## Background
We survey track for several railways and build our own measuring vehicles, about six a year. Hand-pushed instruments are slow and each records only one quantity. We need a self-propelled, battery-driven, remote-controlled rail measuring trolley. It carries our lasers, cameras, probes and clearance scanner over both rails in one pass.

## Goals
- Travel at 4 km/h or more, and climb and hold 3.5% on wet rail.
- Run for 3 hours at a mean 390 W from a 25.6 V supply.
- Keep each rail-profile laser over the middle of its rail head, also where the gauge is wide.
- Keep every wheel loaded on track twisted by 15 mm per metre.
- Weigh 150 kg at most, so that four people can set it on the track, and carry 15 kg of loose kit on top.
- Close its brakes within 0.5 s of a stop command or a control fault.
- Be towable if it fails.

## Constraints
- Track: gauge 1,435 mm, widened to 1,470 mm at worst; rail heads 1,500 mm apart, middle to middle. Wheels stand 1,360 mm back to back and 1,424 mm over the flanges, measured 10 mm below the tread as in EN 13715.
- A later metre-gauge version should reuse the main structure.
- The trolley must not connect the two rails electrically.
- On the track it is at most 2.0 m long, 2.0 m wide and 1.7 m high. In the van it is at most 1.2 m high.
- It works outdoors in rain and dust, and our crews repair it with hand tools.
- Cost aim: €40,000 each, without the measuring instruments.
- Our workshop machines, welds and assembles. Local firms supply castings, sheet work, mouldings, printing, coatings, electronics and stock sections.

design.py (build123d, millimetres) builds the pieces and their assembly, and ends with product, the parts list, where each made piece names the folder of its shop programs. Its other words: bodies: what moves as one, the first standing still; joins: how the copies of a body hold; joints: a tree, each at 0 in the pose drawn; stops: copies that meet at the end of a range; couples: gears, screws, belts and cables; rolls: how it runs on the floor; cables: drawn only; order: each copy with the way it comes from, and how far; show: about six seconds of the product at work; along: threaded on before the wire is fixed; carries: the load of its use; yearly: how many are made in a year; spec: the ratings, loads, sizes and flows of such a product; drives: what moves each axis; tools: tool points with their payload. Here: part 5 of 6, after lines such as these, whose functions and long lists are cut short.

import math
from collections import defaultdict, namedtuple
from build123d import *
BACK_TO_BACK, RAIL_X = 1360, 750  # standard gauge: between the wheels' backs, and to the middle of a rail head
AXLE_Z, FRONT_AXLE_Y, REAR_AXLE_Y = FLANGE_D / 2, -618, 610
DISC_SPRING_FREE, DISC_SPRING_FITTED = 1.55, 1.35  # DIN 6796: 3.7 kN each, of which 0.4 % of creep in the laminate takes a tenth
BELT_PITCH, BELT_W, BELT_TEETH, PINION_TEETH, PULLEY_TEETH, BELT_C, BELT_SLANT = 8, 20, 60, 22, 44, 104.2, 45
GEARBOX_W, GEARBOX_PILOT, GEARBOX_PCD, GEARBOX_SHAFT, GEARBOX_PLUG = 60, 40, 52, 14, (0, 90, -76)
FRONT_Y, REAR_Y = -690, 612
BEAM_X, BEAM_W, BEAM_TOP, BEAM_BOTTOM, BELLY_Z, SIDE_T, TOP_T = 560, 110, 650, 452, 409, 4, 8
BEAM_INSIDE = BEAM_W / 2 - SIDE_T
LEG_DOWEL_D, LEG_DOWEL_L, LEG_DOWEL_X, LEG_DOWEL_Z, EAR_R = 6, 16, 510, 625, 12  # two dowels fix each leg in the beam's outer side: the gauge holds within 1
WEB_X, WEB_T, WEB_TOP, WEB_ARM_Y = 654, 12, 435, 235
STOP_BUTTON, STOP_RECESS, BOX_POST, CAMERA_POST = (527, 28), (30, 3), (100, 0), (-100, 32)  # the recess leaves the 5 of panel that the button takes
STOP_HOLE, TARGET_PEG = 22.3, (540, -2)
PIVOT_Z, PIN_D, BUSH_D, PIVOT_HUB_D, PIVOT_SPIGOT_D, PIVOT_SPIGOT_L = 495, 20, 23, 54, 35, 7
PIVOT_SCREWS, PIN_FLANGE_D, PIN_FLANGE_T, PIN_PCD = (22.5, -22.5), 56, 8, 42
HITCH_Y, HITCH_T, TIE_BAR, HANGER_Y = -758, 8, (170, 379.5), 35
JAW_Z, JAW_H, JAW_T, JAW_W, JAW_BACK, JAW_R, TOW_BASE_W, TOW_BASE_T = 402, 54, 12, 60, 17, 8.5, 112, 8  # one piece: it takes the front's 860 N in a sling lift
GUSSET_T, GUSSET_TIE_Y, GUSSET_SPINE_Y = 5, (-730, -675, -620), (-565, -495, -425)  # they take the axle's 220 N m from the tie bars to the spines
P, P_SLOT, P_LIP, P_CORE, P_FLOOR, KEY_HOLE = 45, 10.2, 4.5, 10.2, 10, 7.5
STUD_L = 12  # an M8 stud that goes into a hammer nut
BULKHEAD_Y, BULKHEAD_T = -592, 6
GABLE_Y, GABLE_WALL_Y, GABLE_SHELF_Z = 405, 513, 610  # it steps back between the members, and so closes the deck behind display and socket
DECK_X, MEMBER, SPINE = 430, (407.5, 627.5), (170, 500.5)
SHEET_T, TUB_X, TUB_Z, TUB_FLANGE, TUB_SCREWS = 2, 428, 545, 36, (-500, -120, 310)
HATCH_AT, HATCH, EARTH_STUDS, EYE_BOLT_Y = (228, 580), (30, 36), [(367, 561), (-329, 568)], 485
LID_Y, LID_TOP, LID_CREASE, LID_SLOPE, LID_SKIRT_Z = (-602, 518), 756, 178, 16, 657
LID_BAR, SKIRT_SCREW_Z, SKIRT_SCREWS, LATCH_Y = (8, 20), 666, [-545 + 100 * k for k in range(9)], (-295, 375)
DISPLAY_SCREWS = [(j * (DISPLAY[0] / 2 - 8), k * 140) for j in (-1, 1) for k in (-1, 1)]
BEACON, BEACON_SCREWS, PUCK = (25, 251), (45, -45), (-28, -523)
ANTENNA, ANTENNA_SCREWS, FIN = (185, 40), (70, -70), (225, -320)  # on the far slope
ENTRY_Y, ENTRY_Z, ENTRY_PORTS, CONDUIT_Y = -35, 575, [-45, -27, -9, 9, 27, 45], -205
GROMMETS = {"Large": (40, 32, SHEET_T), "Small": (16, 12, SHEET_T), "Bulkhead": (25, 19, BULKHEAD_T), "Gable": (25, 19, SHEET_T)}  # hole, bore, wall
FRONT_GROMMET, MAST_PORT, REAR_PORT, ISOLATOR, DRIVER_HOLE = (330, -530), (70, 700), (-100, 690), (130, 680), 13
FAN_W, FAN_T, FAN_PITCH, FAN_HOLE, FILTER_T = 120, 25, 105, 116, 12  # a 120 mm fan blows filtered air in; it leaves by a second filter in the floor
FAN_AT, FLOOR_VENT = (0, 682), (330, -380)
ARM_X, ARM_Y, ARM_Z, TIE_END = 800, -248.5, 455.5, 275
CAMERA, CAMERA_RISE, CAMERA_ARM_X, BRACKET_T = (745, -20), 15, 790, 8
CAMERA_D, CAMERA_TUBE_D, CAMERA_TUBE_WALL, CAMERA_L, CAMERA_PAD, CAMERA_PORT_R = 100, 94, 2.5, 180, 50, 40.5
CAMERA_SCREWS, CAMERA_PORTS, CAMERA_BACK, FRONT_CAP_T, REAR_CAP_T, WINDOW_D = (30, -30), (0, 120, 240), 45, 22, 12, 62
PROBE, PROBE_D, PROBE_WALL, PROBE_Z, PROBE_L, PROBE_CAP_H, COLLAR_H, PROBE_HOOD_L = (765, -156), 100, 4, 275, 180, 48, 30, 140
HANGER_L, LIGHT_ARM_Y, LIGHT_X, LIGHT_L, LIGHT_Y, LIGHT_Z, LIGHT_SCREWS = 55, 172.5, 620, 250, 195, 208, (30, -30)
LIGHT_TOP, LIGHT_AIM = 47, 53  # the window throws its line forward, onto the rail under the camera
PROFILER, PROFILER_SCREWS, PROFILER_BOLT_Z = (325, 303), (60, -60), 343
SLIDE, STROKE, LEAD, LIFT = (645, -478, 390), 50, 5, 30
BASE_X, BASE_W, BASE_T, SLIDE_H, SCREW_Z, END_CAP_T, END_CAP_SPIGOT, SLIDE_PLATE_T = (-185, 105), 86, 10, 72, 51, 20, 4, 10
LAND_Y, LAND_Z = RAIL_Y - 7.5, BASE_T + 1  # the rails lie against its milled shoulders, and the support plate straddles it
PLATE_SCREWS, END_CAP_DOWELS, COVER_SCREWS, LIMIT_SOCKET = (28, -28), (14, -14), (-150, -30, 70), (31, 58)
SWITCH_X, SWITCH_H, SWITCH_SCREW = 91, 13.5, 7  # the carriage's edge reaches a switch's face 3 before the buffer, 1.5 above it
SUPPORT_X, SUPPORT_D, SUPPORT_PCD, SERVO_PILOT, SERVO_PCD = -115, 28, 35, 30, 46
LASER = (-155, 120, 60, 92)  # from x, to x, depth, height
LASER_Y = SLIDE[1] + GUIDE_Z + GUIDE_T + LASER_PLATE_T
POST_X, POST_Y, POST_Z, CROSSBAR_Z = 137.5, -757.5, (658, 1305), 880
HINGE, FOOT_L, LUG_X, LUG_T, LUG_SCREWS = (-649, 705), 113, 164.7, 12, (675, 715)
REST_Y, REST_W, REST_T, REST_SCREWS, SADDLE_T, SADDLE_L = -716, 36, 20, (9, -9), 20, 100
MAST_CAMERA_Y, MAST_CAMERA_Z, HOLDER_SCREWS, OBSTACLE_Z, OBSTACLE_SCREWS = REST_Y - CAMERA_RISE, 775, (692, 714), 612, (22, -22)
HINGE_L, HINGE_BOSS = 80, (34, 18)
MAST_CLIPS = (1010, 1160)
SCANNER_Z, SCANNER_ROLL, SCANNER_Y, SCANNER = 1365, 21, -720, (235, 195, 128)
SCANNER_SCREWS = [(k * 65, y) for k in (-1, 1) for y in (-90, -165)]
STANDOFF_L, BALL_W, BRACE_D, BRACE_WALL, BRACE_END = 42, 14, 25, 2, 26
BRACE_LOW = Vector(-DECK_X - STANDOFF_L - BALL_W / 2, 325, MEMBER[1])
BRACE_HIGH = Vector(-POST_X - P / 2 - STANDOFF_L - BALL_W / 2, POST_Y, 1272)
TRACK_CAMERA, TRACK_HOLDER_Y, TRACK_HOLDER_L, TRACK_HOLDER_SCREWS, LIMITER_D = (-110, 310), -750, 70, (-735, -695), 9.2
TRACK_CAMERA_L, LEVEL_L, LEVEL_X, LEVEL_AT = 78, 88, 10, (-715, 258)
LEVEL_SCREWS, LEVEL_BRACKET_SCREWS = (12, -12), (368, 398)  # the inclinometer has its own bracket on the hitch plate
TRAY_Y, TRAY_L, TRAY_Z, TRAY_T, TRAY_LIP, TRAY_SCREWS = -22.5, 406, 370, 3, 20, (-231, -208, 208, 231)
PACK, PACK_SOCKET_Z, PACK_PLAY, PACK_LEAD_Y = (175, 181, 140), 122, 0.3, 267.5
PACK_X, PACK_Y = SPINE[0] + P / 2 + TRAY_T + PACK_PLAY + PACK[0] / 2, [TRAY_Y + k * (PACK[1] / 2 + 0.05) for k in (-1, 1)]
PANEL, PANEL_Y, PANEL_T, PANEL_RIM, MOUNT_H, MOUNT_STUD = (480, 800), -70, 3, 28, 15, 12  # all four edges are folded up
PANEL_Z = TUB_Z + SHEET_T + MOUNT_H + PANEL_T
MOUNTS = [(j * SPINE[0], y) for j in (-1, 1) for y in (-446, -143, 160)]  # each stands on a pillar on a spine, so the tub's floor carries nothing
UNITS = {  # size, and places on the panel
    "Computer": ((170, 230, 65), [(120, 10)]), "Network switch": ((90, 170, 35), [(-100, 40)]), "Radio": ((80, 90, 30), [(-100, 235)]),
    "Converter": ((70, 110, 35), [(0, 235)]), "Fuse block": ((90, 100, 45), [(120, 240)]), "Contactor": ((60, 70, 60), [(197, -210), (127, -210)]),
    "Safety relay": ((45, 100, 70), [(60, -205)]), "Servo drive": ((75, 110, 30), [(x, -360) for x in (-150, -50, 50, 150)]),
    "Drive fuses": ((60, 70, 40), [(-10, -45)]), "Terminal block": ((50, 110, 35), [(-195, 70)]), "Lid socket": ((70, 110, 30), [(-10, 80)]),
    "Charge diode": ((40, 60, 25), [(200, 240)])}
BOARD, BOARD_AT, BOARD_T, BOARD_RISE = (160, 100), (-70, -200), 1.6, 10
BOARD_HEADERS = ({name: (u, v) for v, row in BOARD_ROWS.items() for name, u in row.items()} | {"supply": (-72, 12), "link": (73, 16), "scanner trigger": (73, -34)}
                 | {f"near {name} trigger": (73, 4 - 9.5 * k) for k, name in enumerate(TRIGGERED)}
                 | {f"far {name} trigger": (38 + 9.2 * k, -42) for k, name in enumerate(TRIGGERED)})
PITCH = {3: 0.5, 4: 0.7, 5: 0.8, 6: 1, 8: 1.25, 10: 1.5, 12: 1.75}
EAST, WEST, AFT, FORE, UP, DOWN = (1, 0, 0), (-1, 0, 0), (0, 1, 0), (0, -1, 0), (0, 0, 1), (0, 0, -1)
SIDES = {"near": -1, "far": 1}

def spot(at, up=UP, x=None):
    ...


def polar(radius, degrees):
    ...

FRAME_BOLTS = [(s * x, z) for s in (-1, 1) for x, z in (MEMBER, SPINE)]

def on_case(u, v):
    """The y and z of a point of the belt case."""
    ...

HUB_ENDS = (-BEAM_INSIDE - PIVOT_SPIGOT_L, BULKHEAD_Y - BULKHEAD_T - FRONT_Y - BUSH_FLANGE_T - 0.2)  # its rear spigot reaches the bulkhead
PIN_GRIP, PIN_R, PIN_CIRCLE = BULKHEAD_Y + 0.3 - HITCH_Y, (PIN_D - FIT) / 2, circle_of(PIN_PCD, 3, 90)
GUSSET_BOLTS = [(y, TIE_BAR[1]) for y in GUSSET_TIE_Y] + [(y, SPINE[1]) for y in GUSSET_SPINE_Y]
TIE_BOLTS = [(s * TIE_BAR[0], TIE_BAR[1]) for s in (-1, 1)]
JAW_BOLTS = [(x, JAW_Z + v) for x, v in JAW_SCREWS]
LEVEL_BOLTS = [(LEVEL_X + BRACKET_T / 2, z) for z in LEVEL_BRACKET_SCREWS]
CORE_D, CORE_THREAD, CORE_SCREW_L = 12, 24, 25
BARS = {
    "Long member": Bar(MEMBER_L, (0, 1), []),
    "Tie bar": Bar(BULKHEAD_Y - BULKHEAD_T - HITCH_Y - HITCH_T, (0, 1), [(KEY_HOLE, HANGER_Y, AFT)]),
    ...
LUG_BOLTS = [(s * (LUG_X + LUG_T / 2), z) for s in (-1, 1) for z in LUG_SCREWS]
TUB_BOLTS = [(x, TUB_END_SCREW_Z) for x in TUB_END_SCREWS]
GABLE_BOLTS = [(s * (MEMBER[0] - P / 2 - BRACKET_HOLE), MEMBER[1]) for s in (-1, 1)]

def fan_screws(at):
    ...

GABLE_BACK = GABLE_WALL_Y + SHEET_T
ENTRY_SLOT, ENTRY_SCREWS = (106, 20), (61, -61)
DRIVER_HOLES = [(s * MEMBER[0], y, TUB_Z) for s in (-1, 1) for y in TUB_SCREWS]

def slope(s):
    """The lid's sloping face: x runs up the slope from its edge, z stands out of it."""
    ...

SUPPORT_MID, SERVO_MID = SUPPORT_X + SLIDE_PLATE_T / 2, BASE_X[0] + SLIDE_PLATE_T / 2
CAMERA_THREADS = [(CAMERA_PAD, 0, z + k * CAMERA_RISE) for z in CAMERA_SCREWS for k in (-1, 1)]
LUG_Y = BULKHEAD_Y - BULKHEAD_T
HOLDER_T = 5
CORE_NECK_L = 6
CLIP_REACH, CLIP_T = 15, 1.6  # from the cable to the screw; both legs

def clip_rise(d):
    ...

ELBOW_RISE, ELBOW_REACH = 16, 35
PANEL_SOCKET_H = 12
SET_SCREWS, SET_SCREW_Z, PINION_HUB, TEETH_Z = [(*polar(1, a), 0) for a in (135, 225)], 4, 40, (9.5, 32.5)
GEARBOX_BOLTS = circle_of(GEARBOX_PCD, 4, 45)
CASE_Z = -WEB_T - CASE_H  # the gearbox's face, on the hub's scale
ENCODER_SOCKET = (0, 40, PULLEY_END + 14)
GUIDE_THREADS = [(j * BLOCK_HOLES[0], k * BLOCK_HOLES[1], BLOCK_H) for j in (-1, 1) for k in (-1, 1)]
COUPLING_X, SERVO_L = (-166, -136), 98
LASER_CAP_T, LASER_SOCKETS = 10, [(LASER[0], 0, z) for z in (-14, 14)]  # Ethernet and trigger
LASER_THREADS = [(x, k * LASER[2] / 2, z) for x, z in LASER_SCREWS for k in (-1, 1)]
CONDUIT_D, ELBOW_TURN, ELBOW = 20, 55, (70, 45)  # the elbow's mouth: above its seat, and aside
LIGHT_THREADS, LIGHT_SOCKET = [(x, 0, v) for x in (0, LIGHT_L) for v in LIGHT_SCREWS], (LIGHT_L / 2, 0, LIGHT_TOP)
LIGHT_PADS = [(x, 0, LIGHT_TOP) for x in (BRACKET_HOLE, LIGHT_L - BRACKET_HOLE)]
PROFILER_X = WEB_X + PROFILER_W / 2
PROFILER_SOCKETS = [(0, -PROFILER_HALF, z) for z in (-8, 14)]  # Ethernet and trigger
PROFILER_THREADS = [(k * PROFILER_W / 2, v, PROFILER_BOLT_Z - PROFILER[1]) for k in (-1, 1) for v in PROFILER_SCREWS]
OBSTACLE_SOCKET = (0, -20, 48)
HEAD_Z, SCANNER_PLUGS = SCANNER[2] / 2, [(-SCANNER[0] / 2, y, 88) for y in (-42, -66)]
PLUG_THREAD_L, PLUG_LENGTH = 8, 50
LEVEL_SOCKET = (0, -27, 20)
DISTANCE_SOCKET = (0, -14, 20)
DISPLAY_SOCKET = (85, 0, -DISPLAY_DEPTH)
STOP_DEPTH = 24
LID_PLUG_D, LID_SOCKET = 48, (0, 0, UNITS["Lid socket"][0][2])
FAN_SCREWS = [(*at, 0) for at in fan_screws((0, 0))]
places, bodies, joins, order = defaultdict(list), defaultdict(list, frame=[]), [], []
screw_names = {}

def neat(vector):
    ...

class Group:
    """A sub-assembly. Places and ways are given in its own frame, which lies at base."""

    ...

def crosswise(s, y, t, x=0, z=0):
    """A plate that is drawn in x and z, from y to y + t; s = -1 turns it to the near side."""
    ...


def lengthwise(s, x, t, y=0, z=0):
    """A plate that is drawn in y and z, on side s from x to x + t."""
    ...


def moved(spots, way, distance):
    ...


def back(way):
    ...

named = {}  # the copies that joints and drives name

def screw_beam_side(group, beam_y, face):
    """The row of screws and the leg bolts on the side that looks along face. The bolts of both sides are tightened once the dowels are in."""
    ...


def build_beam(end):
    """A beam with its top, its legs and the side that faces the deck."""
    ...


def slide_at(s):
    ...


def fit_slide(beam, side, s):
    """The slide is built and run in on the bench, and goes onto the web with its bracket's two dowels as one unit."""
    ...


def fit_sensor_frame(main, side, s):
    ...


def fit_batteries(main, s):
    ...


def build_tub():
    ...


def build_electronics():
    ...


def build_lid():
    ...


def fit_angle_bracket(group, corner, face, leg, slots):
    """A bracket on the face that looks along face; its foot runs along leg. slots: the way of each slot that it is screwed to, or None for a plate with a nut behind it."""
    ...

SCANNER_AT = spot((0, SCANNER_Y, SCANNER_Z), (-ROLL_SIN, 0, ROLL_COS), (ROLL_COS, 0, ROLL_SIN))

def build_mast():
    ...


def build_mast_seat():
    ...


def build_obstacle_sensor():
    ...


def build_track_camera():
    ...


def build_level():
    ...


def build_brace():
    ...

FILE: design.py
def build_trolley():
    main, rear_face = Group("trolley", "frame"), REAR_Y - BEAM_W / 2
    main.put("Bulkhead", crosswise(1, LUG_Y, BULKHEAD_T))
    for s in (-1, 1):
        main.put("Tie bar", spot((s * TIE_BAR[0], HITCH_Y + HITCH_T, TIE_BAR[1]), AFT, EAST), FORE)
        main.put("Long member", spot((s * MEMBER[0], BULKHEAD_Y, MEMBER[1]), AFT, EAST), AFT)
    main.core_screws(AFT, [(x, BULKHEAD_Y, z) for x, z in TIE_BOLTS])
    hanger, top = Group("front hanger", "frame"), (TIE_BAR[0], HITCH_Y + HITCH_T + HANGER_Y, TIE_BAR[1] - P / 2)
    hanger.put("Hanger", spot(*moved([top], DOWN, HANGER_L), UP, EAST))
    hanger.slot_screw(top, UP)
    main.take(hanger, FORE, 70)
    main.take(build_mast_seat(), FORE, 60)
    main.screws("Cap", 6, 20, AFT, [(x, BULKHEAD_Y, z) for x, z in LUG_BOLTS])
    main.step([main.copy("Bulkhead grommet", spot((s * MAST_PORT[0], LUG_Y, MAST_PORT[1]), AFT)) for s in (-1, 1)], AFT, 40)
    slots = [(s * MEMBER[0], y, MEMBER[1] - P / 2) for s in (-1, 1) for y in TUB_SCREWS]
    main.hammer_nuts(6, DOWN, AFT, slots)
    main.take(build_tub(), AFT, 1200)
    main.screws("Button", 6, 12, DOWN, moved(slots, DOWN, SHEET_T))
    main.put_all("Blind grommet", DRIVER_HOLES, UP, 20)
    main.screws("Button", 6, 8, AFT, [(x, BULKHEAD_Y + SHEET_T, z) for x, z in TUB_BOLTS])
    for s in (-1, 1):
        spine, seats = Group(f"spine {s + 2}", "frame"), [(x, y, SPINE[1] + P / 2) for x, y in MOUNTS if x * s > 0]
        spine.put("Long member", spot((s * SPINE[0], BULKHEAD_Y, SPINE[1]), AFT, EAST))
        spine.hammer_nuts(8, UP, AFT, seats)
        spine.put_all("Mount pillar", seats, UP, 20)
        main.take(spine, path=[[0, 0, -40], [0, 1200, 0]])
    main.core_screws(FORE, [(x, LUG_Y, z) for x, z in FRAME_BOLTS])
    main.put_all("Rubber mount", [(*at, TUB_Z + SHEET_T) for at in MOUNTS], UP)
    for s in (-1, 1):
        out, slots = (s, 0, 0), [(s * (TIE_BAR[0] + P / 2), y, z) for y, z in GUSSET_BOLTS]
        main.hammer_nuts(8, out, AFT, slots)
        main.put("Gusset", lengthwise(s, TIE_BAR[0] + P / 2, GUSSET_T), out, 30)
        main.screws("Button", 8, 16, out, moved(slots, out, GUSSET_T))
    gable = Group("gable", "frame")
    gable.put("Gable", Location())
    gable.put("Gable grommet", spot((REAR_PORT[0], GABLE_WALL_Y, REAR_PORT[1]), AFT), AFT)
    gable.put("Isolator", spot((ISOLATOR[0], GABLE_BACK, ISOLATOR[1]), AFT, EAST), AFT)
    gable.put("Fixing ring", spot((ISOLATOR[0], GABLE_WALL_Y, ISOLATOR[1]), FORE), FORE, 60)
    gable.put("Air filter", spot((FAN_AT[0], GABLE_BACK, FAN_AT[1]), AFT, EAST), AFT, 30)
    gable.put("Fan", spot((FAN_AT[0], GABLE_WALL_Y, FAN_AT[1]), FORE, EAST), FORE, 30)
    gable.screws("Cap", 4, 35, FORE, [(x, GABLE_WALL_Y - FAN_T, z) for x, z in fan_screws(FAN_AT)])
    main.take(gable, AFT, 220)
    main.screws("Button", 6, 12, AFT, [(x, GABLE_Y + SHEET_T, z) for x, z in TUB_BOLTS])
    main.put_all("Lock nut M6", [(x, GABLE_Y - SHEET_T, z) for x, z in TUB_BOLTS], FORE, 15)
    for s in (-1, 1):
        fit_angle_bracket(main, (s * (MEMBER[0] - P / 2), GABLE_BACK, MEMBER[1]), (-s, 0, 0), AFT, (AFT, None))
    main.put_all("Lock nut M6", [(x, GABLE_WALL_Y, z) for x, z in GABLE_BOLTS], FORE, 15)
    slots = [(s * SPINE[0], ARM_Y, SPINE[1] - P / 2) for s in (-1, 1)]
    main.hammer_nuts(6, DOWN, AFT, slots)
    main.put("Cross arm", spot((-ARM_X, ARM_Y, ARM_Z), EAST, AFT), DOWN)
    main.screws("Cap", 6, 40, DOWN, moved(slots, DOWN, P / 2 + P_FLOOR))  # their heads bear on the slot's floor
    main.take(build_beam(1), AFT, 360)
    main.core_screws(AFT, [(x, rear_face + SIDE_T, z) for x, z in FRAME_BOLTS])
    main.put("Beam side", crosswise(1, REAR_Y + BEAM_INSIDE, SIDE_T), AFT)
    screw_beam_side(main, REAR_Y, 1)
    for side, s in SIDES.items():
        fit_batteries(main, s)
        fit_sensor_frame(main, side, s)

    beam = build_beam(-1)
    hub = Group("pivot hub", "front beam", spot((0, FRONT_Y, PIVOT_Z), AFT, EAST))
    core = hub.put("Pivot hub", Location())
    for k, end in zip((-1, 1), HUB_ENDS):
        joins.append([hub.put("Pivot bush", spot((0, 0, end), (0, 0, k)), (0, 0, k), 30), core, "press"])
    beam.take(hub, FORE, 130)
    beam.put("Beam side", crosswise(1, FRONT_Y - BEAM_W / 2, SIDE_T), FORE)
    screw_beam_side(beam, FRONT_Y, -1)
    for k in (-1, 1):
        beam.screws("Button", 4, 12, (0, k, 0), [(x, FRONT_Y + k * BEAM_W / 2, PIVOT_Z) for x in PIVOT_SCREWS])
    for side, s in SIDES.items():
        fit_slide(beam, side, s)
    main.take(beam, FORE, 520)
    main.put("Hitch plate", crosswise(1, HITCH_Y, HITCH_T), FORE, 60)
    main.put("Pivot pin", spot((0, HITCH_Y, PIVOT_Z), FORE, EAST), FORE, 190)
    main.put("Pulley circlip", spot((0, HITCH_Y + PIN_GRIP, PIVOT_Z), AFT), AFT, 20)
    main.screws("Cap", 6, 16, FORE, [(x, HITCH_Y - PIN_FLANGE_T, PIVOT_Z + z) for x, z in PIN_CIRCLE])
    main.core_screws(FORE, [(x, HITCH_Y, z) for x, z in TIE_BOLTS])  # the pin has lined the hitch plate up
    slots = [(-TIE_BAR[0], y, TIE_BAR[1] - P / 2) for y in TRACK_HOLDER_SCREWS]
    main.hammer_nuts(6, DOWN, AFT, slots)
    main.take(build_track_camera(), DOWN, 60)
    main.put_all("Washer M6", moved(slots, DOWN, 8), DOWN, 10)
    main.screws("Button", 6, 20, DOWN, moved(slots, DOWN, 9.6))
    main.take(build_level(), DOWN, 80)
    main.screws("Countersunk", 5, 20, FORE, [(x, HITCH_Y, z) for x, z in LEVEL_BOLTS])
    main.put("Tow jaw", spot((0, HITCH_Y, JAW_Z - JAW_H / 2), UP, WEST), FORE, 40)
    main.screws("Button", 8, 16, FORE, [(x, HITCH_Y - TOW_BASE_T, z) for x, z in JAW_BOLTS])
    main.take(build_obstacle_sensor(), FORE, 60)
    main.screws("Button", 4, 12, FORE, [(0, REST_Y - SADDLE_L / 2 - HOLDER_T, z) for z in HOLDER_SCREWS])

    main.take(build_electronics(), UP, 250)
    main.put_all("Lock nut M6", [(*at, PANEL_Z) for at in MOUNTS], UP, 25)
    main.take(build_lid(), UP, 250)
    for s in (-1, 1):
        out = (s, 0, 0)
        slots = [(s * DECK_X, y, MEMBER[1]) for y in LATCH_Y]
        main.hammer_nuts(6, out, AFT, slots)
        for at in slots:
            main.put("Latch", spot(at, UP, out), out, 40)
        main.screws("Button", 6, 16, out, moved(slots, out, 4))
        seat = (s * DECK_X, EYE_BOLT_Y, MEMBER[1])
        main.hammer_nuts(8, out, AFT, [seat])
        main.put_all("Washer M8", [seat], out, 10)
        main.put("Eye bolt", spot(*moved([seat], out, 1.6), out, UP), out, 20)
    main.take(build_mast(), UP, 200)
    for s in (-1, 1):
        out, end = (s, 0, 0), LUG_X + LUG_T + HINGE_BOSS[1]
        main.put_all("Hinge screw", [(s * (end - HINGE_L), *HINGE)], back(out), HINGE_L + 15)
        for piece, x in (("Hinge spacer", LUG_X + LUG_T), ("Washer M6", end), ("Lock nut M6", end + 1.6)):
            main.put_all(piece, [(s * x, *HINGE)], out, 35)
    seat = (-DECK_X, BRACE_LOW.Y, BRACE_LOW.Z)
    main.hammer_nuts(8, WEST, AFT, [seat])
    main.put_all("Brace standoff", [seat], WEST, 25)
    main.take(build_brace(), WEST, 100)
    for eye, body in ((BRACE_LOW, "frame"), (BRACE_HIGH, "brace knob")):
        main.put_all("Brace knob", moved([eye], WEST, BALL_W / 2), WEST, 45, body)
    order.extend(main.steps)


build_trolley()


# ---------------------------------------------------------------- parts list

PLATE, SHEET, EXTRUSION = "aluminium 6061-T6", "aluminium 5052-H32", "aluminium 6063-T6"
BRIGHT, BLACK, LIME, RED = "aluminium", "#1e1e20 anodised aluminium", "#b5c63c anodised aluminium", "#c81e28 paint"
MADE = {
    (PLATE, BRIGHT): [
        "Bearing housing", "Inner spacer", "Outer spacer", "Beam side", "Beam top", "Long cheek", "Short cheek", "Leg spacer", "Front web", "Rear web", "Rear guard",
        "Pivot hub", "Gusset", "Hitch plate", "Tow jaw", "Tray cheek", "Mount pillar", "Bulkhead", "Lid bar", "Hold down bar", "Slide base", "Slide bracket",
        "Support plate", "Servo plate", "Carriage plate", "Nut block", "Height guide", "Laser plate", "Camera bracket", "Probe tube", "Probe cap", "Probe collar",
        "Probe clamp", "Probe bracket", "Light bracket", "Tie spacer", "Mast lug", "Mast rest", "Camera saddle", "Mast top", "Scanner wedge", "Scanner plate",
        "Brace plug", "Camera post", "Box post", "Rear camera arm", "Seam strap"],
    (PLATE, BLACK): ["Belt case", "Stanchion", "Slide end cap", "Sensor holder", "Probe hood", "Level bracket"],
    (SHEET, BRIGHT): ["Near guard", "Far guard", "Sensor hood", "Tub", "Lid", "Electronics panel", "Battery tray", "Slide cover", "Shutter", "Gable", "Mudguard"],
    (EXTRUSION, BRIGHT): [*BARS, "Handle tube", "Brace tube"],
    ("aluminium 7075-T6", "#a9a6a0 anodised aluminium"): ["Wheel"],
    ("stainless steel 420", "stainless steel"): ["Axle", "Pivot pin"],  # bar as sold quenched and tempered, yield 500 MPa
    ("stainless steel 303", "stainless steel"): ["Brace standoff"],
    ("stainless steel 304", "blackened steel"): ["Pressure ring"],
    ("phenolic laminate", "#2e2622 plastic"): ["Insulator", "Hub cap", "Drive bush"],
    ("PETG", "#4f8a3c plastic"): ["Track camera holder"],
    ("foam", "black rubber"): ["Lid gasket", "Front gasket", "Rear gasket"],
    ("felt", "dark grey fabric"): ["Wiper"],
    ("FR4", "green plastic"): ["Control board"]}


def thread(d, at, along, length, male=False, pitch=None):
    return {"male": male, "d": d, "pitch": pitch or PITCH[d], "from": neat(at), "to": neat(Vector(at) + Vector(along).normalized() * length)}


def threads(d, spots, along, length):
    return [thread(d, at, along, length) for at in spots]


def stud(d, length, pitch=None):
    return [thread(d, (0, 0, 0), DOWN, length, True, pitch)]


def socket(at, along, d=12):
    return thread(d, at, along, 10, pitch=1)


def bought(name, material, finish, grams, threads=None, **words):
    return {"bought": name, "material": material, "finish": finish, "grams": grams, **({"threads": threads} if threads else {}), **words}


STEEL, ALLOY, PLASTIC, RUBBER = "steel", "aluminium", "PA6", "rubber EPDM"
GEARMOTOR = "brushless servo motor 24 V 200 W with hand-release brake, encoder and right-angle planetary gearbox 20:1"
ENCODER = "hollow-shaft encoder 5000 ppr 24 V, 20 mm bore, with clamp ring and torque arm"
SERVO = "brushless servo motor 24 V 100 W, 40 mm frame, with encoder"
GUIDE, BALL_SCREW, SUPPORT = "miniature profile rail MGN15 x 200 with two blocks", "ball screw 12 x 5 with flanged nut, ends machined", "ball screw support FK8"
LASER_UNIT, SCANNER_UNIT = "laser line sensor 12 W, power over Ethernet, trigger input", "rotating laser profile scanner 24 V 40 W with its own motor, Ethernet, trigger input"
STOP, DISPLAY_UNIT, BEACON_UNIT = "emergency stop button 22 mm with guard, two break contacts, sealed IP67, M12 socket", "panel touch display 15.6 inch 12 V 12 W IP65", "LED beacon 24 V 10 W"
OBSTACLE, TRACK, ROD_END = "obstacle sensor 24 V 5 W", "tubular track camera M50 4 W IP67, power over Ethernet", "polymer rod end M10"
CAMERA_UNIT = "industrial camera with lens in an IP67 enclosure of 100 mm, 5 W, power over Ethernet, trigger input"
WHEEL_BEARING = "sealed deep-groove ball bearing 6205-2RS"
BOUGHT = {
    **{f"Washer M{d}": {"bought": f"ISO7089 M{d}"} for d in (5, 6, 8)},
    "Set screw": {"bought": "ISO4026 M4x8"},
    "Lock nut M6": {"bought": "ISO7040 M6"},
    "Thin nut M10": {"bought": "ISO4035 M10"},
    **{f"Wheel bearing {ring} ring": bought(WHEEL_BEARING, STEEL, "steel", grams) for ring, grams in (("inner", 38), ("outer", 90))},
    **{f"Dowel {d}x{length}": {"bought": f"ISO8734 {d}x{length}"} for d, length in ((4, 12), (4, 16), (6, 12), (6, 16), (6, 20))},
    "Pull dowel": bought(f"dowel with inner thread ISO 8735 {LEG_DOWEL_D} x {LEG_DOWEL_L}", STEEL, "stainless steel", 3),
    "Disc spring": bought(f"conical spring washer DIN 6796 5, 11 x 1.2, free height {DISC_SPRING_FREE}", "spring steel", "zinc steel", 0.7),
    "Clinch nut": {"bought": "CLINCH M4"},
    "Target peg": bought("spigot for a survey target, 10 x 25, with M6 stud", STEEL, "stainless steel", 19, stud(6, TOP_T)),
    **{f"Screw bearing {ring} ring": {"bought": "BEARING 608"} for ring in ("inner", "outer")},
    "Bore circlip": bought("internal circlip DIN 472 52 x 2", "spring steel", "blackened steel", 8, flexible=True),
    "Axle circlip": bought("external circlip DIN 471 25 x 1.2", "spring steel", "blackened steel", 2, flexible=True),
    "Pulley circlip": bought("external circlip DIN 471 20 x 1.2", "spring steel", "blackened steel", 1.3, flexible=True),
    "Insulating sleeve": bought("insulating sleeve for M5, 6.8 x 7.8", "PA6-GF30", "black plastic", 0.2),
    "Breather": bought("breather plug M20 x 1.5", ALLOY, BRIGHT, 70, stud(20, 5, 1.5)),
    "V ring": bought("V-ring seal VA-50", "rubber NBR", "black rubber", 4),
    "Lip seal": bought("shaft seal DIN 3760 AS 25 x 40 x 7", "rubber NBR", "black rubber", 7),
    "Inspection plug": bought("blanking plug M16 x 1.5 with O-ring", PLASTIC, "black plastic", 3, stud(16, 5, 1.5)),
    "Key": bought("parallel key DIN 6885 A 5 x 5 x 28", STEEL, "steel", 5.3),
    "Axle key": bought("parallel key DIN 6885 A 6 x 6 x 28", STEEL, "steel", 7.6),
    "Wheel pulley": bought("timing pulley HTD 8M, 44 teeth, 20 wide, without flanges, bore 20 with keyway", ALLOY, BRIGHT, 380),
    "Motor pulley": bought("timing pulley HTD 8M, 22 teeth, 20 wide, bore 14 with keyway", ALLOY, BRIGHT, 160,
                           [thread(4, Vector(0, 0, SET_SCREW_Z) + Vector(way) * PINION_HUB / 2, back(way), (PINION_HUB - GEARBOX_SHAFT) / 2) for way in SET_SCREWS]),
    "Belt": bought("timing belt HTD 480-8M-20", "rubber CR", "black rubber", 55, flexible=True),
    "Gearmotor": bought(GEARMOTOR, ALLOY, "black paint", 3000, threads(5, [(*at, 0) for at in GEARBOX_BOLTS], DOWN, 12) + [socket(GEARBOX_PLUG, UP, 17)]),
    "Gearbox shaft": bought(GEARMOTOR, STEEL, "steel", 110),
    "Encoder": bought(ENCODER, ALLOY, "black paint", 220, [socket(ENCODER_SOCKET, FORE)]),
    "Encoder hub": bought(ENCODER, STEEL, "stainless steel", 50),
    "Pivot bush": bought("flanged polymer plain bearing 20 x 23 x 21.5", "acetal (POM)", "dark grey plastic", 3.6),
    "Stop button": bought(STOP, PLASTIC, "black plastic", 45, [*stud(22, 13, 1.5), socket((0, 0, -STOP_DEPTH), UP)]),
    "Stop button head": bought(STOP, PLASTIC, "#d8202c plastic", 15),
    **{f"Panel nut M{d}": bought(f"panel nut M{d} x {pitch}", "brass", "nickel", grams, [thread(d, (0, 0, 0), UP, high, pitch=pitch)])
       for d, pitch, high, grams in ((19, 1, 4, 4.5), (25, 1.5, 5, 12), (50, 1.5, 6, 45))},
    "Fixing ring": bought("fixing ring M22 x 1.5", PLASTIC, "black plastic", 2, [thread(22, (0, 0, 0), UP, 6, pitch=1.5)]),
    **{f"Hammer nut M{d}": bought(f"hammer nut M{d} for slot 10", STEEL, "zinc steel", 7, [thread(d, (0, 0, 2.5), DOWN, 8.5)]) for d in (6, 8)},
    **{f"P clip {d}": bought(f"P-clip {d} mm, band 15 wide, rubber-lined steel, M6", STEEL, "black rubber", 7) for d in (7, 13)},
    "Core screw": bought("core screw M12 x 25 for profile with slot 10", STEEL, "zinc steel", 26, [thread(12, (0, 0, -CORE_NECK_L), DOWN, CORE_SCREW_L - CORE_NECK_L, True)]),
    "Eye bolt": bought("eye bolt DIN 580 M8", STEEL, "zinc steel", 50, stud(8, 13)),
    "Angle bracket": bought("die-cast angle bracket 32 x 32 x 28", ALLOY, BRIGHT, 24),
    "Profile cap": bought("profile end cap 45 x 45 with ribbed pin", PLASTIC, "black plastic", 9),
    "Latch": bought("over-centre draw latch", PLASTIC, "black plastic", 35),
    "Keeper": bought("keeper for a draw latch", STEEL, "black paint", 14),
    # the membranes that seal and grip each cable aren't drawn
    **{f"{name} grommet": bought(f"membrane grommet with strain relief, hole {hole}, wall {wall}", RUBBER, "black rubber", hole / 8, flexible=True) for name, (hole, _, wall) in GROMMETS.items()},
    "Blind grommet": bought(f"blind grommet, hole {DRIVER_HOLE}, wall {SHEET_T}", RUBBER, "black rubber", 1, flexible=True),
    "Hole plug": bought(f"blind grommet, hole {STOP_HOLE}, wall {TOP_T - STOP_RECESS[1]}", RUBBER, "#c4c5c8 rubber", 4, flexible=True),
    "Blanking plug": bought("rectangular blanking plug, hole 24 x 30", PLASTIC, "#b4b5b8 plastic", 5),
    "Gland": bought("cable gland M16 x 1.5 with two-hole insert", "brass", "nickel", 25, stud(16, 8, 1.5)),
    "Elbow gland": bought("elbow cable gland M16 x 1.5", PLASTIC, "black plastic", 12, stud(16, 8, 1.5)),
    "Fan": bought("axial fan 120 x 25, 24 V 4 W", PLASTIC, "black plastic", 150),
    "Air filter": bought("louvred filter for a 120 mm fan, IP54, with mat and M4 inserts", "ABS", "grey plastic", 60, threads(4, FAN_SCREWS, UP, 10)),
    "Cable entry": bought("cable entry frame, six ways, with strain relief", PLASTIC, "black plastic", 45, threads(4, [(u, 0, 0) for u in ENTRY_SCREWS], UP, 9)),
    "Conduit fitting": bought("straight conduit fitting M25 x 1.5", PLASTIC, "black plastic", 25, stud(25, 10, 1.5)),
    "Conduit elbow": bought("swivel elbow conduit fitting M25 x 1.5", PLASTIC, "black plastic", 60, stud(25, 12, 1.5)),
    "Rubber mount": bought(f"rubber buffer mount 20 x {MOUNT_H} M6, two studs {MOUNT_STUD} mm", "rubber NR", "black rubber", 19, [*stud(6, MOUNT_STUD), thread(6, (0, 0, MOUNT_H), UP, MOUNT_STUD, True)]),
    "Computer": bought("fanless computer 12 V 60 W", ALLOY, "dark grey paint", 2200),
    "Network switch": bought("Ethernet switch 24 V 12 W, 16 ports, with a second supply input for the powered ones", STEEL, "dark grey paint", 550),
    "Radio": bought("radio receiver with safe stop 24 V 5 W", ALLOY, "grey paint", 250),
    "Converter": bought("DC-DC converter 24 V to 12 V 15 A", ALLOY, BRIGHT, 350),
    "Fuse block": bought("fuse block with 80 A main fuse, eight blade fuses and a minus bus", PLASTIC, "black plastic", 250),
    "Charge diode": bought("ideal-diode module 60 V 15 A", ALLOY, "black paint", 60),
    "Drive fuses": bought("fuse block with four blade fuses and a minus bus, 100 A in all", PLASTIC, "black plastic", 90),
    "Terminal block": bought("terminal block, 12 ways, 10 A", PLASTIC, "grey plastic", 90),
    "Lid socket": bought("surface socket M48 with power, signal, Ethernet and coaxial contacts", PLASTIC, "grey plastic", 130, [socket(LID_SOCKET, DOWN, LID_PLUG_D)]),
    "Lid plug": bought("keyed plug M48 with power, signal, Ethernet and coaxial contacts", PLASTIC, "black plastic", 90, stud(LID_PLUG_D, PLUG_THREAD_L, 1)),
    "Contactor": bought("DC contactor 100 A with mirror contact, coil 24 V", PLASTIC, "black plastic", 350),
    "Safety relay": bought("two-channel safety relay 24 V with feedback loop and six 6 A contacts", PLASTIC, "yellow plastic", 200),
    "Servo drive": bought("servo drive 24 V 15 A, 30 A peak, CANopen, with safe torque off, logic supply, ready contact and brake output 1 A", ALLOY, "#30507a paint", 220),
    "Board standoff": bought("hexagon standoff M3 x 10, male and female", "brass", "nickel", 2, [*stud(3, 6), thread(3, (0, 0, BOARD_RISE), DOWN, 7)]),
    "Display": bought(DISPLAY_UNIT, ALLOY, "#55565e paint", 1500, threads(4, [(*at, 0) for at in DISPLAY_SCREWS], UP, 5) + [socket(DISPLAY_SOCKET, UP)]),
    "Display glass": bought(DISPLAY_UNIT, "glass", "#8d96a3 plastic", 340),
    **{f"{colour.capitalize()} button": bought(f"push button 19 mm 24 V, {colour}", PLASTIC, f"{tint} plastic", 18, stud(19, 14, 1))
       for colour, tint in {"red": "#d8202c", "white": "white", "green": "#2f9a5a", "amber": "#e8a23c"}.items()},
    "Key switch": bought("key switch 19 mm 24 V", "brass", "chrome", 35, stud(19, 14, 1)),
    "Capped socket": bought("panel socket 19 mm with cap, for charging and service", PLASTIC, "black plastic", 30, stud(19, 14, 1)),
    "Beacon": bought(BEACON_UNIT, PLASTIC, "black plastic", 260, threads(4, [(u, 0, 0) for u in BEACON_SCREWS], UP, 10)),
    "Beacon lens": bought(BEACON_UNIT, "PC", "#f0641e plastic", 150),
    "GNSS antenna": bought("self-adhesive GNSS patch antenna", PLASTIC, "black plastic", 60),
    "GNSS receiver": bought("GNSS receiver with antenna 12 V 3 W", PLASTIC, "white plastic", 450, stud(8, 14)),
    "Antenna": bought("low-profile radio antenna", "ASA", "white plastic", 320, threads(4, [(0, v, 0) for v in ANTENNA_SCREWS], UP, 10)),
    "Fin antenna": bought("wireless LAN fin antenna", "ASA", "black plastic", 90, stud(19, 12, 1)),
    "Isolator": bought("battery isolator switch 100 A", PLASTIC, "#d8202c plastic", 110, stud(22, 16, 1.5)),
    "Battery": bought("LiFePO4 battery 12.8 V 40 Ah with protection board, thermistor and 40 A fuse", "ABS", "#1f4486 plastic", 5300, [socket((0, PACK[1] / 2, PACK_SOCKET_Z), FORE, 20)]),
    "Battery plug": bought("keyed, touch-proof power plug M20, two poles, 50 A", PLASTIC, "black plastic", 30, stud(20, PLUG_THREAD_L, 1)),
    "Guide rail": bought(GUIDE, STEEL, "stainless steel", 200),
    "Guide block": bought(GUIDE, STEEL, "stainless steel", 59, threads(3, GUIDE_THREADS, DOWN, 5)),
    "Ball screw": bought(BALL_SCREW, STEEL, "steel", 200),
    "Ball nut": bought(BALL_SCREW, STEEL, "steel", 140),
    "Screw support": bought(SUPPORT, STEEL, "blackened steel", 100),
    "Support rings": bought(SUPPORT, STEEL, "steel", 25),
    "Coupling": bought("bellows coupling 25 x 30, bores 8 and 6, with clamp hubs", ALLOY, BRIGHT, 28),
    "Servo": bought(SERVO, ALLOY, "black paint", 470, [socket((0, 0, -SERVO_L), UP, 17)]),
    "Servo shaft": bought(SERVO, STEEL, "steel", 28),
    "Slide buffer": bought("rubber buffer 10 x 11 with M4 stud", "rubber NR", "black rubber", 2, stud(4, 6)),
    "Mast buffer": bought("rubber buffer 40 x 35 with M8 stud", "rubber NR", "black rubber", 55, stud(8, 12)),
    "Limit switch": bought("inductive limit switch 24 V, range 3 mm on any metal", PLASTIC, "#e07820 plastic", 8),
    "Height knob": bought("star knob 32, M6x16 stud, DIN 6336", PLASTIC, "black plastic", 9, stud(6, 16)),
    "Brace knob": bought("star knob 50, M10x30 stud, DIN 6336", PLASTIC, "black plastic", 55, stud(10, 30)),
    "Gauge pin": bought("locating pin with hexagon collar and stud M8 x 12", STEEL, "stainless steel", 24, stud(8, 12)),
    "Hinge screw": bought("shoulder screw ISO 7379 8 x 80, M6", STEEL, "blackened steel", 39, [thread(6, (0, 0, -HINGE_L), DOWN, 11, True)]),

    "Hinge spacer": bought("spacer 8.2 x 34 x 18", PLASTIC, "black plastic", 17),
    "Rod end": bought(ROD_END, "PA6-GF30", "black plastic", 12, [thread(10, (0, 0, -19), DOWN, 29, True)]),
    "Rod end ball": bought(ROD_END, PLASTIC, "black plastic", 3),
    "Laser": bought(LASER_UNIT, ALLOY, BRIGHT, 1650, [thread(5, at, (0, -at[1], 0), 10) for at in LASER_THREADS] + [socket(at, EAST) for at in LASER_SOCKETS]),
    "Laser cap": bought(LASER_UNIT, ALLOY, RED, 130),
    "Camera": bought(CAMERA_UNIT, ALLOY, "black paint", 420),
    "Camera tube": bought(CAMERA_UNIT, ALLOY, BRIGHT, 450, threads(5, CAMERA_THREADS, WEST, 9)),
    "Camera front cap": bought(CAMERA_UNIT, ALLOY, LIME, 290),
    "Camera rear cap": bought(CAMERA_UNIT, ALLOY, LIME, 245, [thread(16, (0, 0, REAR_CAP_T), DOWN, REAR_CAP_T, pitch=1.5)]),
    "Camera window": bought(CAMERA_UNIT, "glass", "#15181c plastic", 22),
    "Probe sensor": bought("optical speed and height sensor 10 W, power over Ethernet, trigger input", ALLOY, "black paint", 620, [thread(25, (0, 0, 0), UP, 12, True, 1.5)]),
    "Probe window": bought("glass window 75 x 3", "glass", "clear", 33),
    "Probe seal": bought("rectangular sealing ring, cut to size, 91.7 x 99 x 9.2", RUBBER, "black rubber", 11),
    "Line light": bought("LED line light 24 V 30 W with angled beam", ALLOY, BRIGHT, 1250,
                         [thread(5, at, (LIGHT_L / 2 - at[0], 0, 0), 12) for at in LIGHT_THREADS] + threads(6, LIGHT_PADS, DOWN, 13) + [socket(LIGHT_SOCKET, DOWN)]),
    "Profile sensor": bought("laser profile sensor 10 W, power over Ethernet, trigger input", ALLOY, RED, 1500,
                             [thread(6, at, (-at[0], 0, 0), 14) for at in PROFILER_THREADS] + [socket(at, AFT) for at in PROFILER_SOCKETS]),
    "Obstacle sensor": bought(OBSTACLE, ALLOY, "#2c2d31 paint", 380, threads(4, [(u, 0, 0) for u in OBSTACLE_SCREWS], FORE, 9) + [socket(OBSTACLE_SOCKET, DOWN)]),
    "Obstacle window": bought(OBSTACLE, "PC", "#77808c plastic", 4),
    "Scanner": bought(SCANNER_UNIT, ALLOY, RED, 3700, threads(6, [(*at, 0) for at in SCANNER_SCREWS], UP, 12) + [socket(at, EAST) for at in SCANNER_PLUGS]),
    "Scanner head": bought(SCANNER_UNIT, ALLOY, "black paint", 450),
    "Sensor plug": bought("keyed cable plug M12", "brass", "nickel", 25, stud(12, PLUG_THREAD_L, 1)),
    "Angled plug": bought("keyed cable plug M12, angled", PLASTIC, "black plastic", 15, stud(12, PLUG_THREAD_L, 1)),
    "Panel socket": bought("panel socket M12, four poles, with rear thread M16 x 1.5", "brass", "nickel", 16, [*stud(16, SLIDE_PLATE_T, 1.5), socket((0, 0, PANEL_SOCKET_H), DOWN)]),
    "Motor plug": bought("keyed hybrid motor plug M17, 20 A", "brass", "nickel", 55, stud(17, PLUG_THREAD_L, 1)),
    "Track camera": bought(TRACK, ALLOY, "black paint", 280, [socket((0, 0, -TRACK_CAMERA_L), UP), *stud(50, TRACK_CAMERA_L, 1.5)]),
    "Track camera glass": bought(TRACK, "glass", "clear", 9),
    "Short limiter": bought("compression limiter M6, 9 x 8", STEEL, "zinc steel", 2),
    "Inclinometer": bought("gyro-compensated inclinometer 24 V 1 W, 0.001 degree steps, CANopen", STEEL, "stainless steel", 300, threads(5, [(v, 0, 0) for v in LEVEL_SCREWS], UP, 12) + [socket(LEVEL_SOCKET, AFT)]),
    "Distance sensor": bought("laser distance sensor 24 V 2 W, output 0 to 10 V", PLASTIC, "#3f6fae plastic", 80, threads(4, [(u, 0, 0) for u in (-22, 22)], UP, 9) + [socket(DISTANCE_SOCKET, AFT)]),
    "Rear camera": bought("side-looking bullet camera 12 V 2 W", ALLOY, "black paint", 150, [thread(19, (0, 0, 0), UP, 22, True, 1)])}
pieces = {name: {"folder": name.lower().replace(" ", "_"), "material": material, "finish": finish} for (material, finish), names in MADE.items() for name in names}
pieces |= BOUGHT | {name: {"bought": standard, "finish": "stainless steel"} for name, standard in screw_names.items()}
pieces["Brace standoff"]["threads"] = pieces["Mount pillar"]["threads"] = [thread(8, (0, 0, -2.5), DOWN, STUD_L - 2.5, True)]

# ---------------------------------------------------------------- axes

SWING = round(math.degrees(math.atan((BELLY_Z - TIE_BAR[1] - P / 2) / (TIE_BAR[0] + P / 2))), 2)
joints = [{"name": "pendulum", "type": "hinge", "on": "frame", "moves": "front beam", "at": [0, FRONT_Y, PIVOT_Z], "axis": AFT, "range": [-SWING, SWING], "holds_by": "load"}]
stops = [{"joint": "pendulum", "at": s * SWING, "between": ["Beam side-4", f"Tie bar-{1 + (s > 0)}"]} for s in (-1, 1)]
couples, drives, tools, wheels = [], [], [], []
for side, s in SIDES.items():
    slide, (pulley, pinion, belt) = named[side + " slide"], named[side + " belt"]
    for end, axle_y, carrier in (("front", FRONT_AXLE_Y, "front beam"), ("rear", REAR_AXLE_Y, "frame")):
        wheel = f"{side} {end} wheel"
        joints.append({"name": wheel, "type": "hinge", "on": carrier, "moves": wheel, "at": [s * RAIL_X, axle_y, AXLE_Z], "axis": EAST})
        wheels.append([wheel, named[wheel]])
    joints += [
        {"name": side + " pinion", "type": "hinge", "on": "front beam", "moves": side + " pinion", "at": neat((s * WEB_X, *on_case(BELT_C, 0))), "axis": EAST},
        {"name": side + " centring", "type": "slide", "on": "front beam", "moves": side + " carriage", "at": [s * SLIDE[0], SLIDE[1] + BASE_T, SLIDE[2]], "axis": [s, 0, 0], "range": [-STROKE, STROKE]},
        {"name": side + " screw", "type": "hinge", "on": "front beam", "moves": side + " screw", "at": [s * SLIDE[0], SLIDE[1] + SCREW_Z, SLIDE[2]], "axis": [s, 0, 0]},
        {"name": side + " height", "type": "slide", "on": side + " carriage", "moves": side + " head", "at": [s * SLIDE[0], LASER_Y, SLIDE[2]], "axis": UP, "range": [-LIFT, LIFT],
         "holds_by": [slide["washer"], slide["holder"]]}]
    stops += [{"joint": side + " centring", "at": k * STROKE, "between": [slide["plate"], stop]} for k, stop in zip((-1, 1), slide["stops"])]
    stops += [{"joint": side + " height", "at": k * LIFT, "between": [slide["holder"], slide["knob"]]} for k in (-1, 1)]
    couples += [{"follows": side + " pinion", "drive": f"{side} front wheel", "between": [pinion, pulley], "belt": belt},
                {"follows": side + " screw", "drive": side + " centring", "ratio": -360 / LEAD, "between": slide["ball"][::-1], "unit": True}]
    drives += [{"joint": f"{side} front wheel", "by": named[side + " gearmotor"], "rated": 20, "peak": 40, "speed": 450, "brake": True},
               {"joint": side + " centring", "by": slide["servo"], "rated": 150, "peak": 300, "speed": 100}]
    tools.append({"on": named[side + " head"], "at": [s * RAIL_X, LASER_Y + LASER[2] / 2, SLIDE[2] - LASER[3] / 2], "payload_kg": 0})
joints += [
    {"name": "brace knob", "type": "screw", "on": "mast", "moves": "brace knob", "at": neat(BRACE_HIGH), "axis": WEST, "pitch": PITCH[10], "range": [0, 7680], "comes_out": True},
    # with its upper knob out the brace is swung down, and the lid lifts off its four latches; both stay with the frame here
    {"name": "mast fold", "type": "hinge", "on": "frame", "moves": "mast", "at": [0, *HINGE], "axis": WEST, "range": [0, 90], "after": {"brace knob": 7680}, "holds_by": ["Brace knob-2", "Rod end ball-2"]},
    {"name": "scanner", "type": "hinge", "on": "mast", "moves": "scanner head", "at": neat((SCANNER_AT * Pos(0, -SCANNER[1], HEAD_Z)).position), "axis": FORE}]
stops += [{"joint": "mast fold", "at": 0, "between": ["Mast post-1", "Mast rest-1"]}, {"joint": "mast fold", "at": 90, "between": ["Mast buffer-1", "Lid-1"]}]
tools.append({"on": "Lid-1", "at": [0, 0, LID_TOP], "payload_kg": 15})
drives.append({"joint": "scanner", "by": ["Scanner-1", "Scanner head-1"], "rated": 0.05, "peak": 0.15, "speed": 18000})

# ---------------------------------------------------------------- cables
# Supply
#   25.6 V, 80 Ah: two strings of two packs, each with a 40 A fuse, a plug and a 2 x 6 mm2 lead -> fuse block, 80 A main fuse -> isolator, 100 A -> the fuse block's bus, in 16 mm2.
#   It draws 42 A with all motors at their rated current, and 72 A at their peak.
#   Charging, 29.2 V, 8 A: rear socket -> lid plug, in 2 x 1 mm2 -> charge diode -> a 10 A blade fuse of its own -> bus. The diode keeps the socket and the lid's loop dead.
#   Drive rail, 25.6 V, 30 A, 60 A peak: bus -> two contactors in series, 100 A, in 16 mm2 -> drive fuses, 25 A for travel and 15 A for centring -> a 2 x 4 mm2 lead to each drive.
#   Its return is not switched: the drive fuses' minus bus -> a black lead of 16 mm2 -> the fuse block's minus bus, where the packs' and the instruments' leads end.
#   Instrument rail, 25.6 V, 12 A: bus -> control board, Ethernet switch, radio, safety relay, terminal block (fan, inclinometer), converter and the drives' logic, a fuse each.
#   The drives' logic stays up when the contactors drop, so they have booted before any reset.
#   12 V, 15 A: converter -> computer, which feeds the displays, the GNSS receiver and the rear camera.
# Motors
#   Travel, 10 A, 20 A peak: the outer servo drives; one hybrid cable each for phases, encoder and brake. Only the front wheels drive and brake: on wet rail the steepest grade is 4 %.
#   Centring, 5 A, 10 A peak: the inner servo drives; one hybrid cable each for phases and encoder. The computer commands all four by CAN, with a heartbeat of 0.1 s.
# Stop
#   Both stop buttons and the radio -> safety relay, two channels. Each channel drops one contactor; their mirror contacts lie in the reset loop, so a welded one bars the restart.
#   Two contacts in series feed the drives' safe-torque-off inputs and the supply of their brake outputs, by a looped lead.
#   Each brake coil hangs on its own drive's brake output, so relay and drive lie in series: the drive lifts the brake only while it holds torque, and either of them closes it.
#   Ready loop: the safety relay's own supply passes the control board's watchdog relay and the ready contacts of all four drives.
#   So a drive's trip, a blown drive fuse, a lost heartbeat, or a computer or control board that hangs drops the relay, and both brakes close within 0.3 s.
#   One contact cuts the stopped rail at the terminal block, 25.6 V, 6 A: the scanner, and the switch's powered ports with the lasers. One tells the control board. Only the reset button restarts it.
# Sensors
#   Ethernet switch, with power over the cable: two lasers, two profile sensors, two probes, four cameras; also the scanner's data, the service socket, the radio and the computer.
#   Trigger: the control board counts the wheel encoder, and sends one RS-422 pulse a millimetre to lasers, profile sensors, probes, rail cameras and, in its supply cable, the scanner.
#   Each of the nine has its own driver channel, and its own lead with a twisted pair and signal ground.
#   Control board inputs: four limit switches, wheel encoder, obstacle sensor, seven buttons and the key; analogue: the distance sensor. The inclinometer ends the CAN bus.
#   Control board outputs, 2 A each: two line lights and the beacon. RS-485 joins it to the computer; it pulses its watchdog only while messages come.
#   On the board each pin-out has its own plug series or number of ways, so no lead fits a header where it would do harm.
# The lid's leads end in one plug, with 400 of service loop, and the looms in the deck are tied; neither loop nor ties are drawn
CORD, POWER, GREY, GREEN, WHITE = "black rubber", "#b8281e rubber", "#8c8e90 rubber", "#a6cf52 rubber", "#e6e6e2 rubber"
LOOM_Z = 651
cables, crossings = [], []


def lay(d, corners, body="frame", radius=0):
    """A run of cable on one body, with its corners rounded."""
    points = [Vector(at) for at in corners]
    legs = [b - a for a, b in zip(points, points[1:])]
    cuts = [0, *[max(radius, 4.5 * d) * math.tan(math.radians(a.get_angle(b)) / 2) for a, b in zip(legs, legs[1:])], 0]
    room = [1, *[min(1, leg.length / max(a + b, 1)) for leg, a, b in zip(legs, cuts, cuts[1:])], 1]
    cuts = [cut * min(room[k], room[k + 1]) for k, cut in enumerate(cuts)]
    run = []
    for k, leg in enumerate(legs):
        way = leg.normalized()
        ends = [points[k] + way * cuts[k], points[k + 1] - way * cuts[k + 1]]
        run += [[body, neat(at), neat(way)] for at in (ends if (ends[1] - ends[0]).length > 2 else ends[:1] if k < len(legs) - 1 else ends[1:])]
    return run


def over(d, a, b):
    """Up from a, across the deck at the lowest height that is free, and down to b."""
    def left(p, q, r):
        return (q[0] - p[0]) * (r[1] - p[1]) > (q[1] - p[1]) * (r[0] - p[0])

    met = [(z, thick) for p, q, z, thick in crossings if left(a, b, p) != left(a, b, q) and left(p, q, a) != left(p, q, b)]
    level = max(LOOM_Z, a[2] + 4.5 * d, b[2] + 4.5 * d)
    while any(abs(level - z) < (d + thick) / 2 for z, thick in met):
        level += 1
    crossings.append((a, b, level, d))
    return [a, (*a[:2], level), (*b[:2], level), b]


def wire(d, finish, corners, *moving):
    """From the deck; each further run lies on another body, and the loop before it hangs free."""
    cables.append({"d": d, "finish": finish, "through": lay(d, corners) + [point for body, run in moving for point in lay(d, run, body)]})


def link(d, finish, a, b):
    wire(d, finish, over(d, a, b))


def terminal(unit, end, across=0, copy=0):
    (_, length, high), spots = UNITS[unit]
    return spots[copy][0] + across, spots[copy][1] + end * (length / 2 - 10), PANEL_Z + high


def header(name):
    u, v = BOARD_HEADERS[name]
    return BOARD_AT[0] + u, BOARD_AT[1] + v, PANEL_Z + BOARD_RISE + BOARD_T


def on_side(s, corners):
    return [(s * x, y, z) for x, y, z in corners]


def by_floor(d, start, s, bearing, low):
    """Down through the floor's grommet, at a bearing from its middle."""
    u, v = polar(10.5, bearing) if bearing is not None else (0, 0)
    return over(d, start, (s * (FRONT_GROMMET[0] + u), FRONT_GROMMET[1] + v, low))


def by_side(d, start, s, y):
    return over(d, start, (s * 295, y, ENTRY_Z))


def by_port(start, port, y, u, v):
    """To a port in the bulkhead or the gable, in line with it from y."""
    x, z = port[0] + u, port[1] + v
    return [start, (*start[:2], z), (x, y, z)]


def on_lid(s, u, y, depth):
    return neat((slope(s) * Pos(u, y, -depth)).position)


def wire_slide(side, s):
    """The servo's, the laser's and the limit switches' cables."""
    def inside(corners):
        return [neat((slide_at(s) * Pos(at)).position) for at in corners]

    servo_y = SLIDE[1] + SCREW_Z
    wire(7, CORD, by_floor(7, terminal("Servo drive", -1, 0, 1 + (s > 0)), s, 110, 520),
         ("front beam", on_side(s, [(265, -470, 385), (265, servo_y, SLIDE[2]), (SLIDE[0] + BASE_X[0] - SERVO_L - PLUG_LENGTH, servo_y, SLIDE[2])])))
    laser_y, laser_x = LASER_Y + LASER[2] / 2, SLIDE[0] + LASER[0] - PLUG_LENGTH
    for d, finish, start, bearing, (_, _, z), lane in ((6, GREEN, terminal("Network switch", -1, s * 5), 0, LASER_SOCKETS[0], 0), (3, GREY, header(side + " laser trigger"), 32, LASER_SOCKETS[1], 8)):
        wire(d, finish, by_floor(d, start, s, bearing, 460) + on_side(s, [(420, -550 + lane, 430), (420, -550 + lane, 320 + lane), (350, -550 + lane, 320 + lane)]),
             (side + " head", on_side(s, [(350, laser_y, SLIDE[2] + z), (laser_x, laser_y, SLIDE[2] + z)])))
    (v, z), plug_x = LIMIT_SOCKET, BASE_X[0] - PANEL_SOCKET_H - PLUG_LENGTH
    wire(5, CORD, by_floor(5, header(side + " limits"), s, 68, 520), ("front beam", inside([(plug_x - 30, v, 0), (plug_x - 30, v, z), (plug_x, v, z)])))
    for k in (-1, 1):
        x, lane, low = k * SWITCH_X - 12, k * 6.2, LAND_Z + 4
        run = [(x, 2 * k, low)] + [(x - 15, 2 * k, low), (x - 40, lane, low)] * (k > 0) + [(SUPPORT_X - 15, lane if k > 0 else 2 * k, low), (SERVO_MID + 30, v + 2 * k, z), (BASE_X[0] + SLIDE_PLATE_T, v + 2 * k, z)]
        cables.append({"d": 3, "finish": CORD, "through": lay(3, inside(run), "front beam")})


def wire_side(side, s):
    far, motor_y = s > 0, on_case(BELT_C, 0)[0]
    motor_z, motor_x = on_case(BELT_C, 0)[1] + GEARBOX_PLUG[1], WEB_X + CASE_Z + GEARBOX_PLUG[2] - PLUG_LENGTH
    for k, y in zip((-1, 1), PACK_Y):
        z = TRAY_Z + PACK_SOCKET_Z
        wire(9, POWER, [(s * PACK_X, y + k * (PACK[1] / 2 + PLUG_LENGTH), z)] + over(9, (s * PACK_X, TRAY_Y + k * PACK_LEAD_Y, z), terminal("Fuse block", -1, s * (23 + 7 * k))))
    wire(9, CORD, by_floor(9, terminal("Servo drive", -1, 0, 3 * far), s, None, 480),
         ("front beam", on_side(s, [(285, -615, 305), (265, motor_y, 315), (385, motor_y, 315), (450, motor_y, motor_z), (motor_x, motor_y, motor_z)])))
    wire_slide(side, s)
    stop_y, stop_z = FRONT_Y + STOP_BUTTON[1], BEAM_TOP - STOP_DEPTH - ELBOW_RISE
    wire(5, CORD, by_floor(5, terminal("Safety relay", -1, s * 6), s, -55, 510),
         ("front beam", on_side(s, [(385, -610, 390), (385, stop_y, 400), (385, stop_y, stop_z), (STOP_BUTTON[0] - ELBOW_REACH, stop_y, stop_z)])))
    camera, camera_trigger, encoder, light, profile_trigger, profile = (ENTRY_Y + v for v in ENTRY_PORTS)
    for d, finish, start, port, v in ((6, CORD, terminal("Network switch", -1, s * 30), camera, -1.6), (3, GREY, header(side + " camera trigger"), camera_trigger, 3.1)):
        x, y = CAMERA[0], CAMERA[1] + v
        wire(d, finish, by_side(d, start, s, port) + on_side(s, [(470, port, ENTRY_Z), (675, -50 + 2 * v, ENTRY_Z), (680, y - 10, 675), (x, y, 675), (x, y, ARM_Z + CAMERA_RISE + CAMERA_BACK)]))
    for d, finish, start, port, (_, v, z), y in ((7, GREEN, terminal("Network switch", 1, s * 30), profile, PROFILER_SOCKETS[0], 110), (3, GREY, header(side + " profile trigger"), profile_trigger, PROFILER_SOCKETS[1], 118)):
        plug = (PROFILER_X, PROFILER[0] + v - PLUG_LENGTH, PROFILER[1] + z)
        wire(d, finish, by_side(d, start, s, port) + on_side(s, [(470, port, ENTRY_Z), (685, profile, 590 - (y - 110)), (plug[0], y, 570 - 2 * (y - 110)), (plug[0], y, plug[2]), plug]))
    x, z = LIGHT_X + LIGHT_SOCKET[0], LIGHT_Z + LIGHT_TOP + ELBOW_RISE
    wire(7, WHITE, by_side(7, header(side + " light"), s, light)
         + on_side(s, [(470, light, ENTRY_Z), (640, light, 565), (605, 105, 540), (600, 110, z), (x, 110, z), (x, LIGHT_Y - ELBOW_REACH, z)]))
    if not far:
        axle_x, clip_x, clip_y, clip_z = WEB_X + ENCODER_SOCKET[2], WEB_X - WEB_T - clip_rise(7), PROFILER[0] + PROFILER_SCREWS[0], PROFILER_BOLT_Z - CLIP_REACH
        wire(7, GREY, by_side(7, header("encoder"), s, encoder)
             + on_side(s, [(605, encoder, ENTRY_Z), (600, -20, 400), (585, 140, 320), (590, 235, 320), (clip_x, clip_y - 35, clip_z), (clip_x, clip_y + 30, clip_z),
                           (axle_x, 530, 320), (axle_x, REAR_AXLE_Y, 320), (axle_x, REAR_AXLE_Y, AXLE_Z + ENCODER_SOCKET[1] + PLUG_LENGTH)]))
    mouth, lead = ((PROBE[0] + u, PROBE[1] + v, PROBE_Z + PROBE_L + PROBE_CAP_H + ELBOW[0]) for u, v in (polar(r, 180 + ELBOW_TURN) for r in (ELBOW[1], ELBOW[1] + 25)))
    sleeve = lay(CONDUIT_D, on_side(s, [(TUB_X + 40, CONDUIT_Y, ENTRY_Z), (555, CONDUIT_Y, ENTRY_Z), (570, -392, 505), (718, -380, 508), lead, mouth]))
    cables.append({"d": CONDUIT_D, "finish": "#38383a rubber", "through": sleeve})
    for d, finish, start, v in ((6, CORD, terminal("Network switch", 1, s * 22), -2), (3, GREY, header(side + " probe trigger"), 3)):
        wire(d, finish, by_side(d, start, s, CONDUIT_Y + v) + [(s * (TUB_X + 5), CONDUIT_Y + v, ENTRY_Z)])
        cables[-1]["through"] += sleeve


def wire_front():
    camera_y, level_x, level_z = TRACK_HOLDER_Y + TRACK_CAMERA_L + PLUG_LENGTH, LEVEL_X - LEVEL_SOCKET[2], LEVEL_AT[1]
    wire(6, CORD, by_floor(6, terminal("Network switch", -1, -18), -1, 190, 270) + [(TRACK_CAMERA[0], -560, TRACK_CAMERA[1]), (TRACK_CAMERA[0], camera_y, TRACK_CAMERA[1])])
    wire(4, CORD, by_floor(4, header("distance"), 1, 165, 285) + [(-36, -560, 330), (-36, TRACK_HOLDER_Y + 29 + PLUG_LENGTH, 330)])
    wire(5, CORD, by_floor(5, terminal("Terminal block", -1, 15), 1, 215, level_z) + [(level_x, -560, level_z), (level_x, LEVEL_AT[0] - LEVEL_SOCKET[1] + PLUG_LENGTH, level_z)])
    near_port, lead_in = (-MAST_PORT[0], MAST_PORT[1]), BULKHEAD_Y + 60
    loops = {GREEN: [(-104, -794, 1262), (-200, -795, 1322)], GREY: [(-104, -722, 1268), (-240, -732, 1305)]}
    for k, finish, start, socket_at in ((1, GREEN, terminal("Network switch", -1, 18), SCANNER_PLUGS[1]), (-1, GREY, terminal("Terminal block", -1, 6), SCANNER_PLUGS[0])):
        y, (lead, plug) = POST_Y + 32 - 3.5 * k, (neat((SCANNER_AT * Pos(socket_at) * Pos(-PLUG_LENGTH - u, 0, 0)).position) for u in (42 - 12 * k, 0))
        held = (P / 2 - POST_X + clip_rise(13), POST_Y + CLIP_REACH - 3.1 * k)
        wire(6, finish, by_port(start, near_port, lead_in, 4 * k, 0) + [(near_port[0] + 4 * k, LUG_Y - 10, near_port[1])],
             ("mast", [(-100, y, 790), (-108, y, 840), (-108, y, 935), (*held, MAST_CLIPS[0] - 25), (*held, MAST_CLIPS[1] + 30), *loops[finish], lead, plug]))
    x, y, z = MAST_PORT[0] + 3, MAST_CAMERA_Y + CAMERA_L / 2 + REAR_CAP_T + ELBOW_RISE, MAST_PORT[1] + 4
    wire(6, CORD, by_port(terminal("Network switch", -1, 38), MAST_PORT, lead_in, 3, 4) + [(x, -670, z), (x, -670, MAST_CAMERA_Z), (x, y, MAST_CAMERA_Z), (ELBOW_REACH, y, MAST_CAMERA_Z)])
    x, y, z = MAST_PORT[0] - 4, REST_Y - SADDLE_L / 2 - HOLDER_T + OBSTACLE_SOCKET[1], MAST_PORT[1] - 3
    low = OBSTACLE_Z + OBSTACLE_SOCKET[2] + ELBOW_RISE
    wire(4, CORD, by_port(header("obstacle"), MAST_PORT, lead_in, -4, -3) + [(x, -740, z), (x, y, low), (ELBOW_REACH, y, low)])
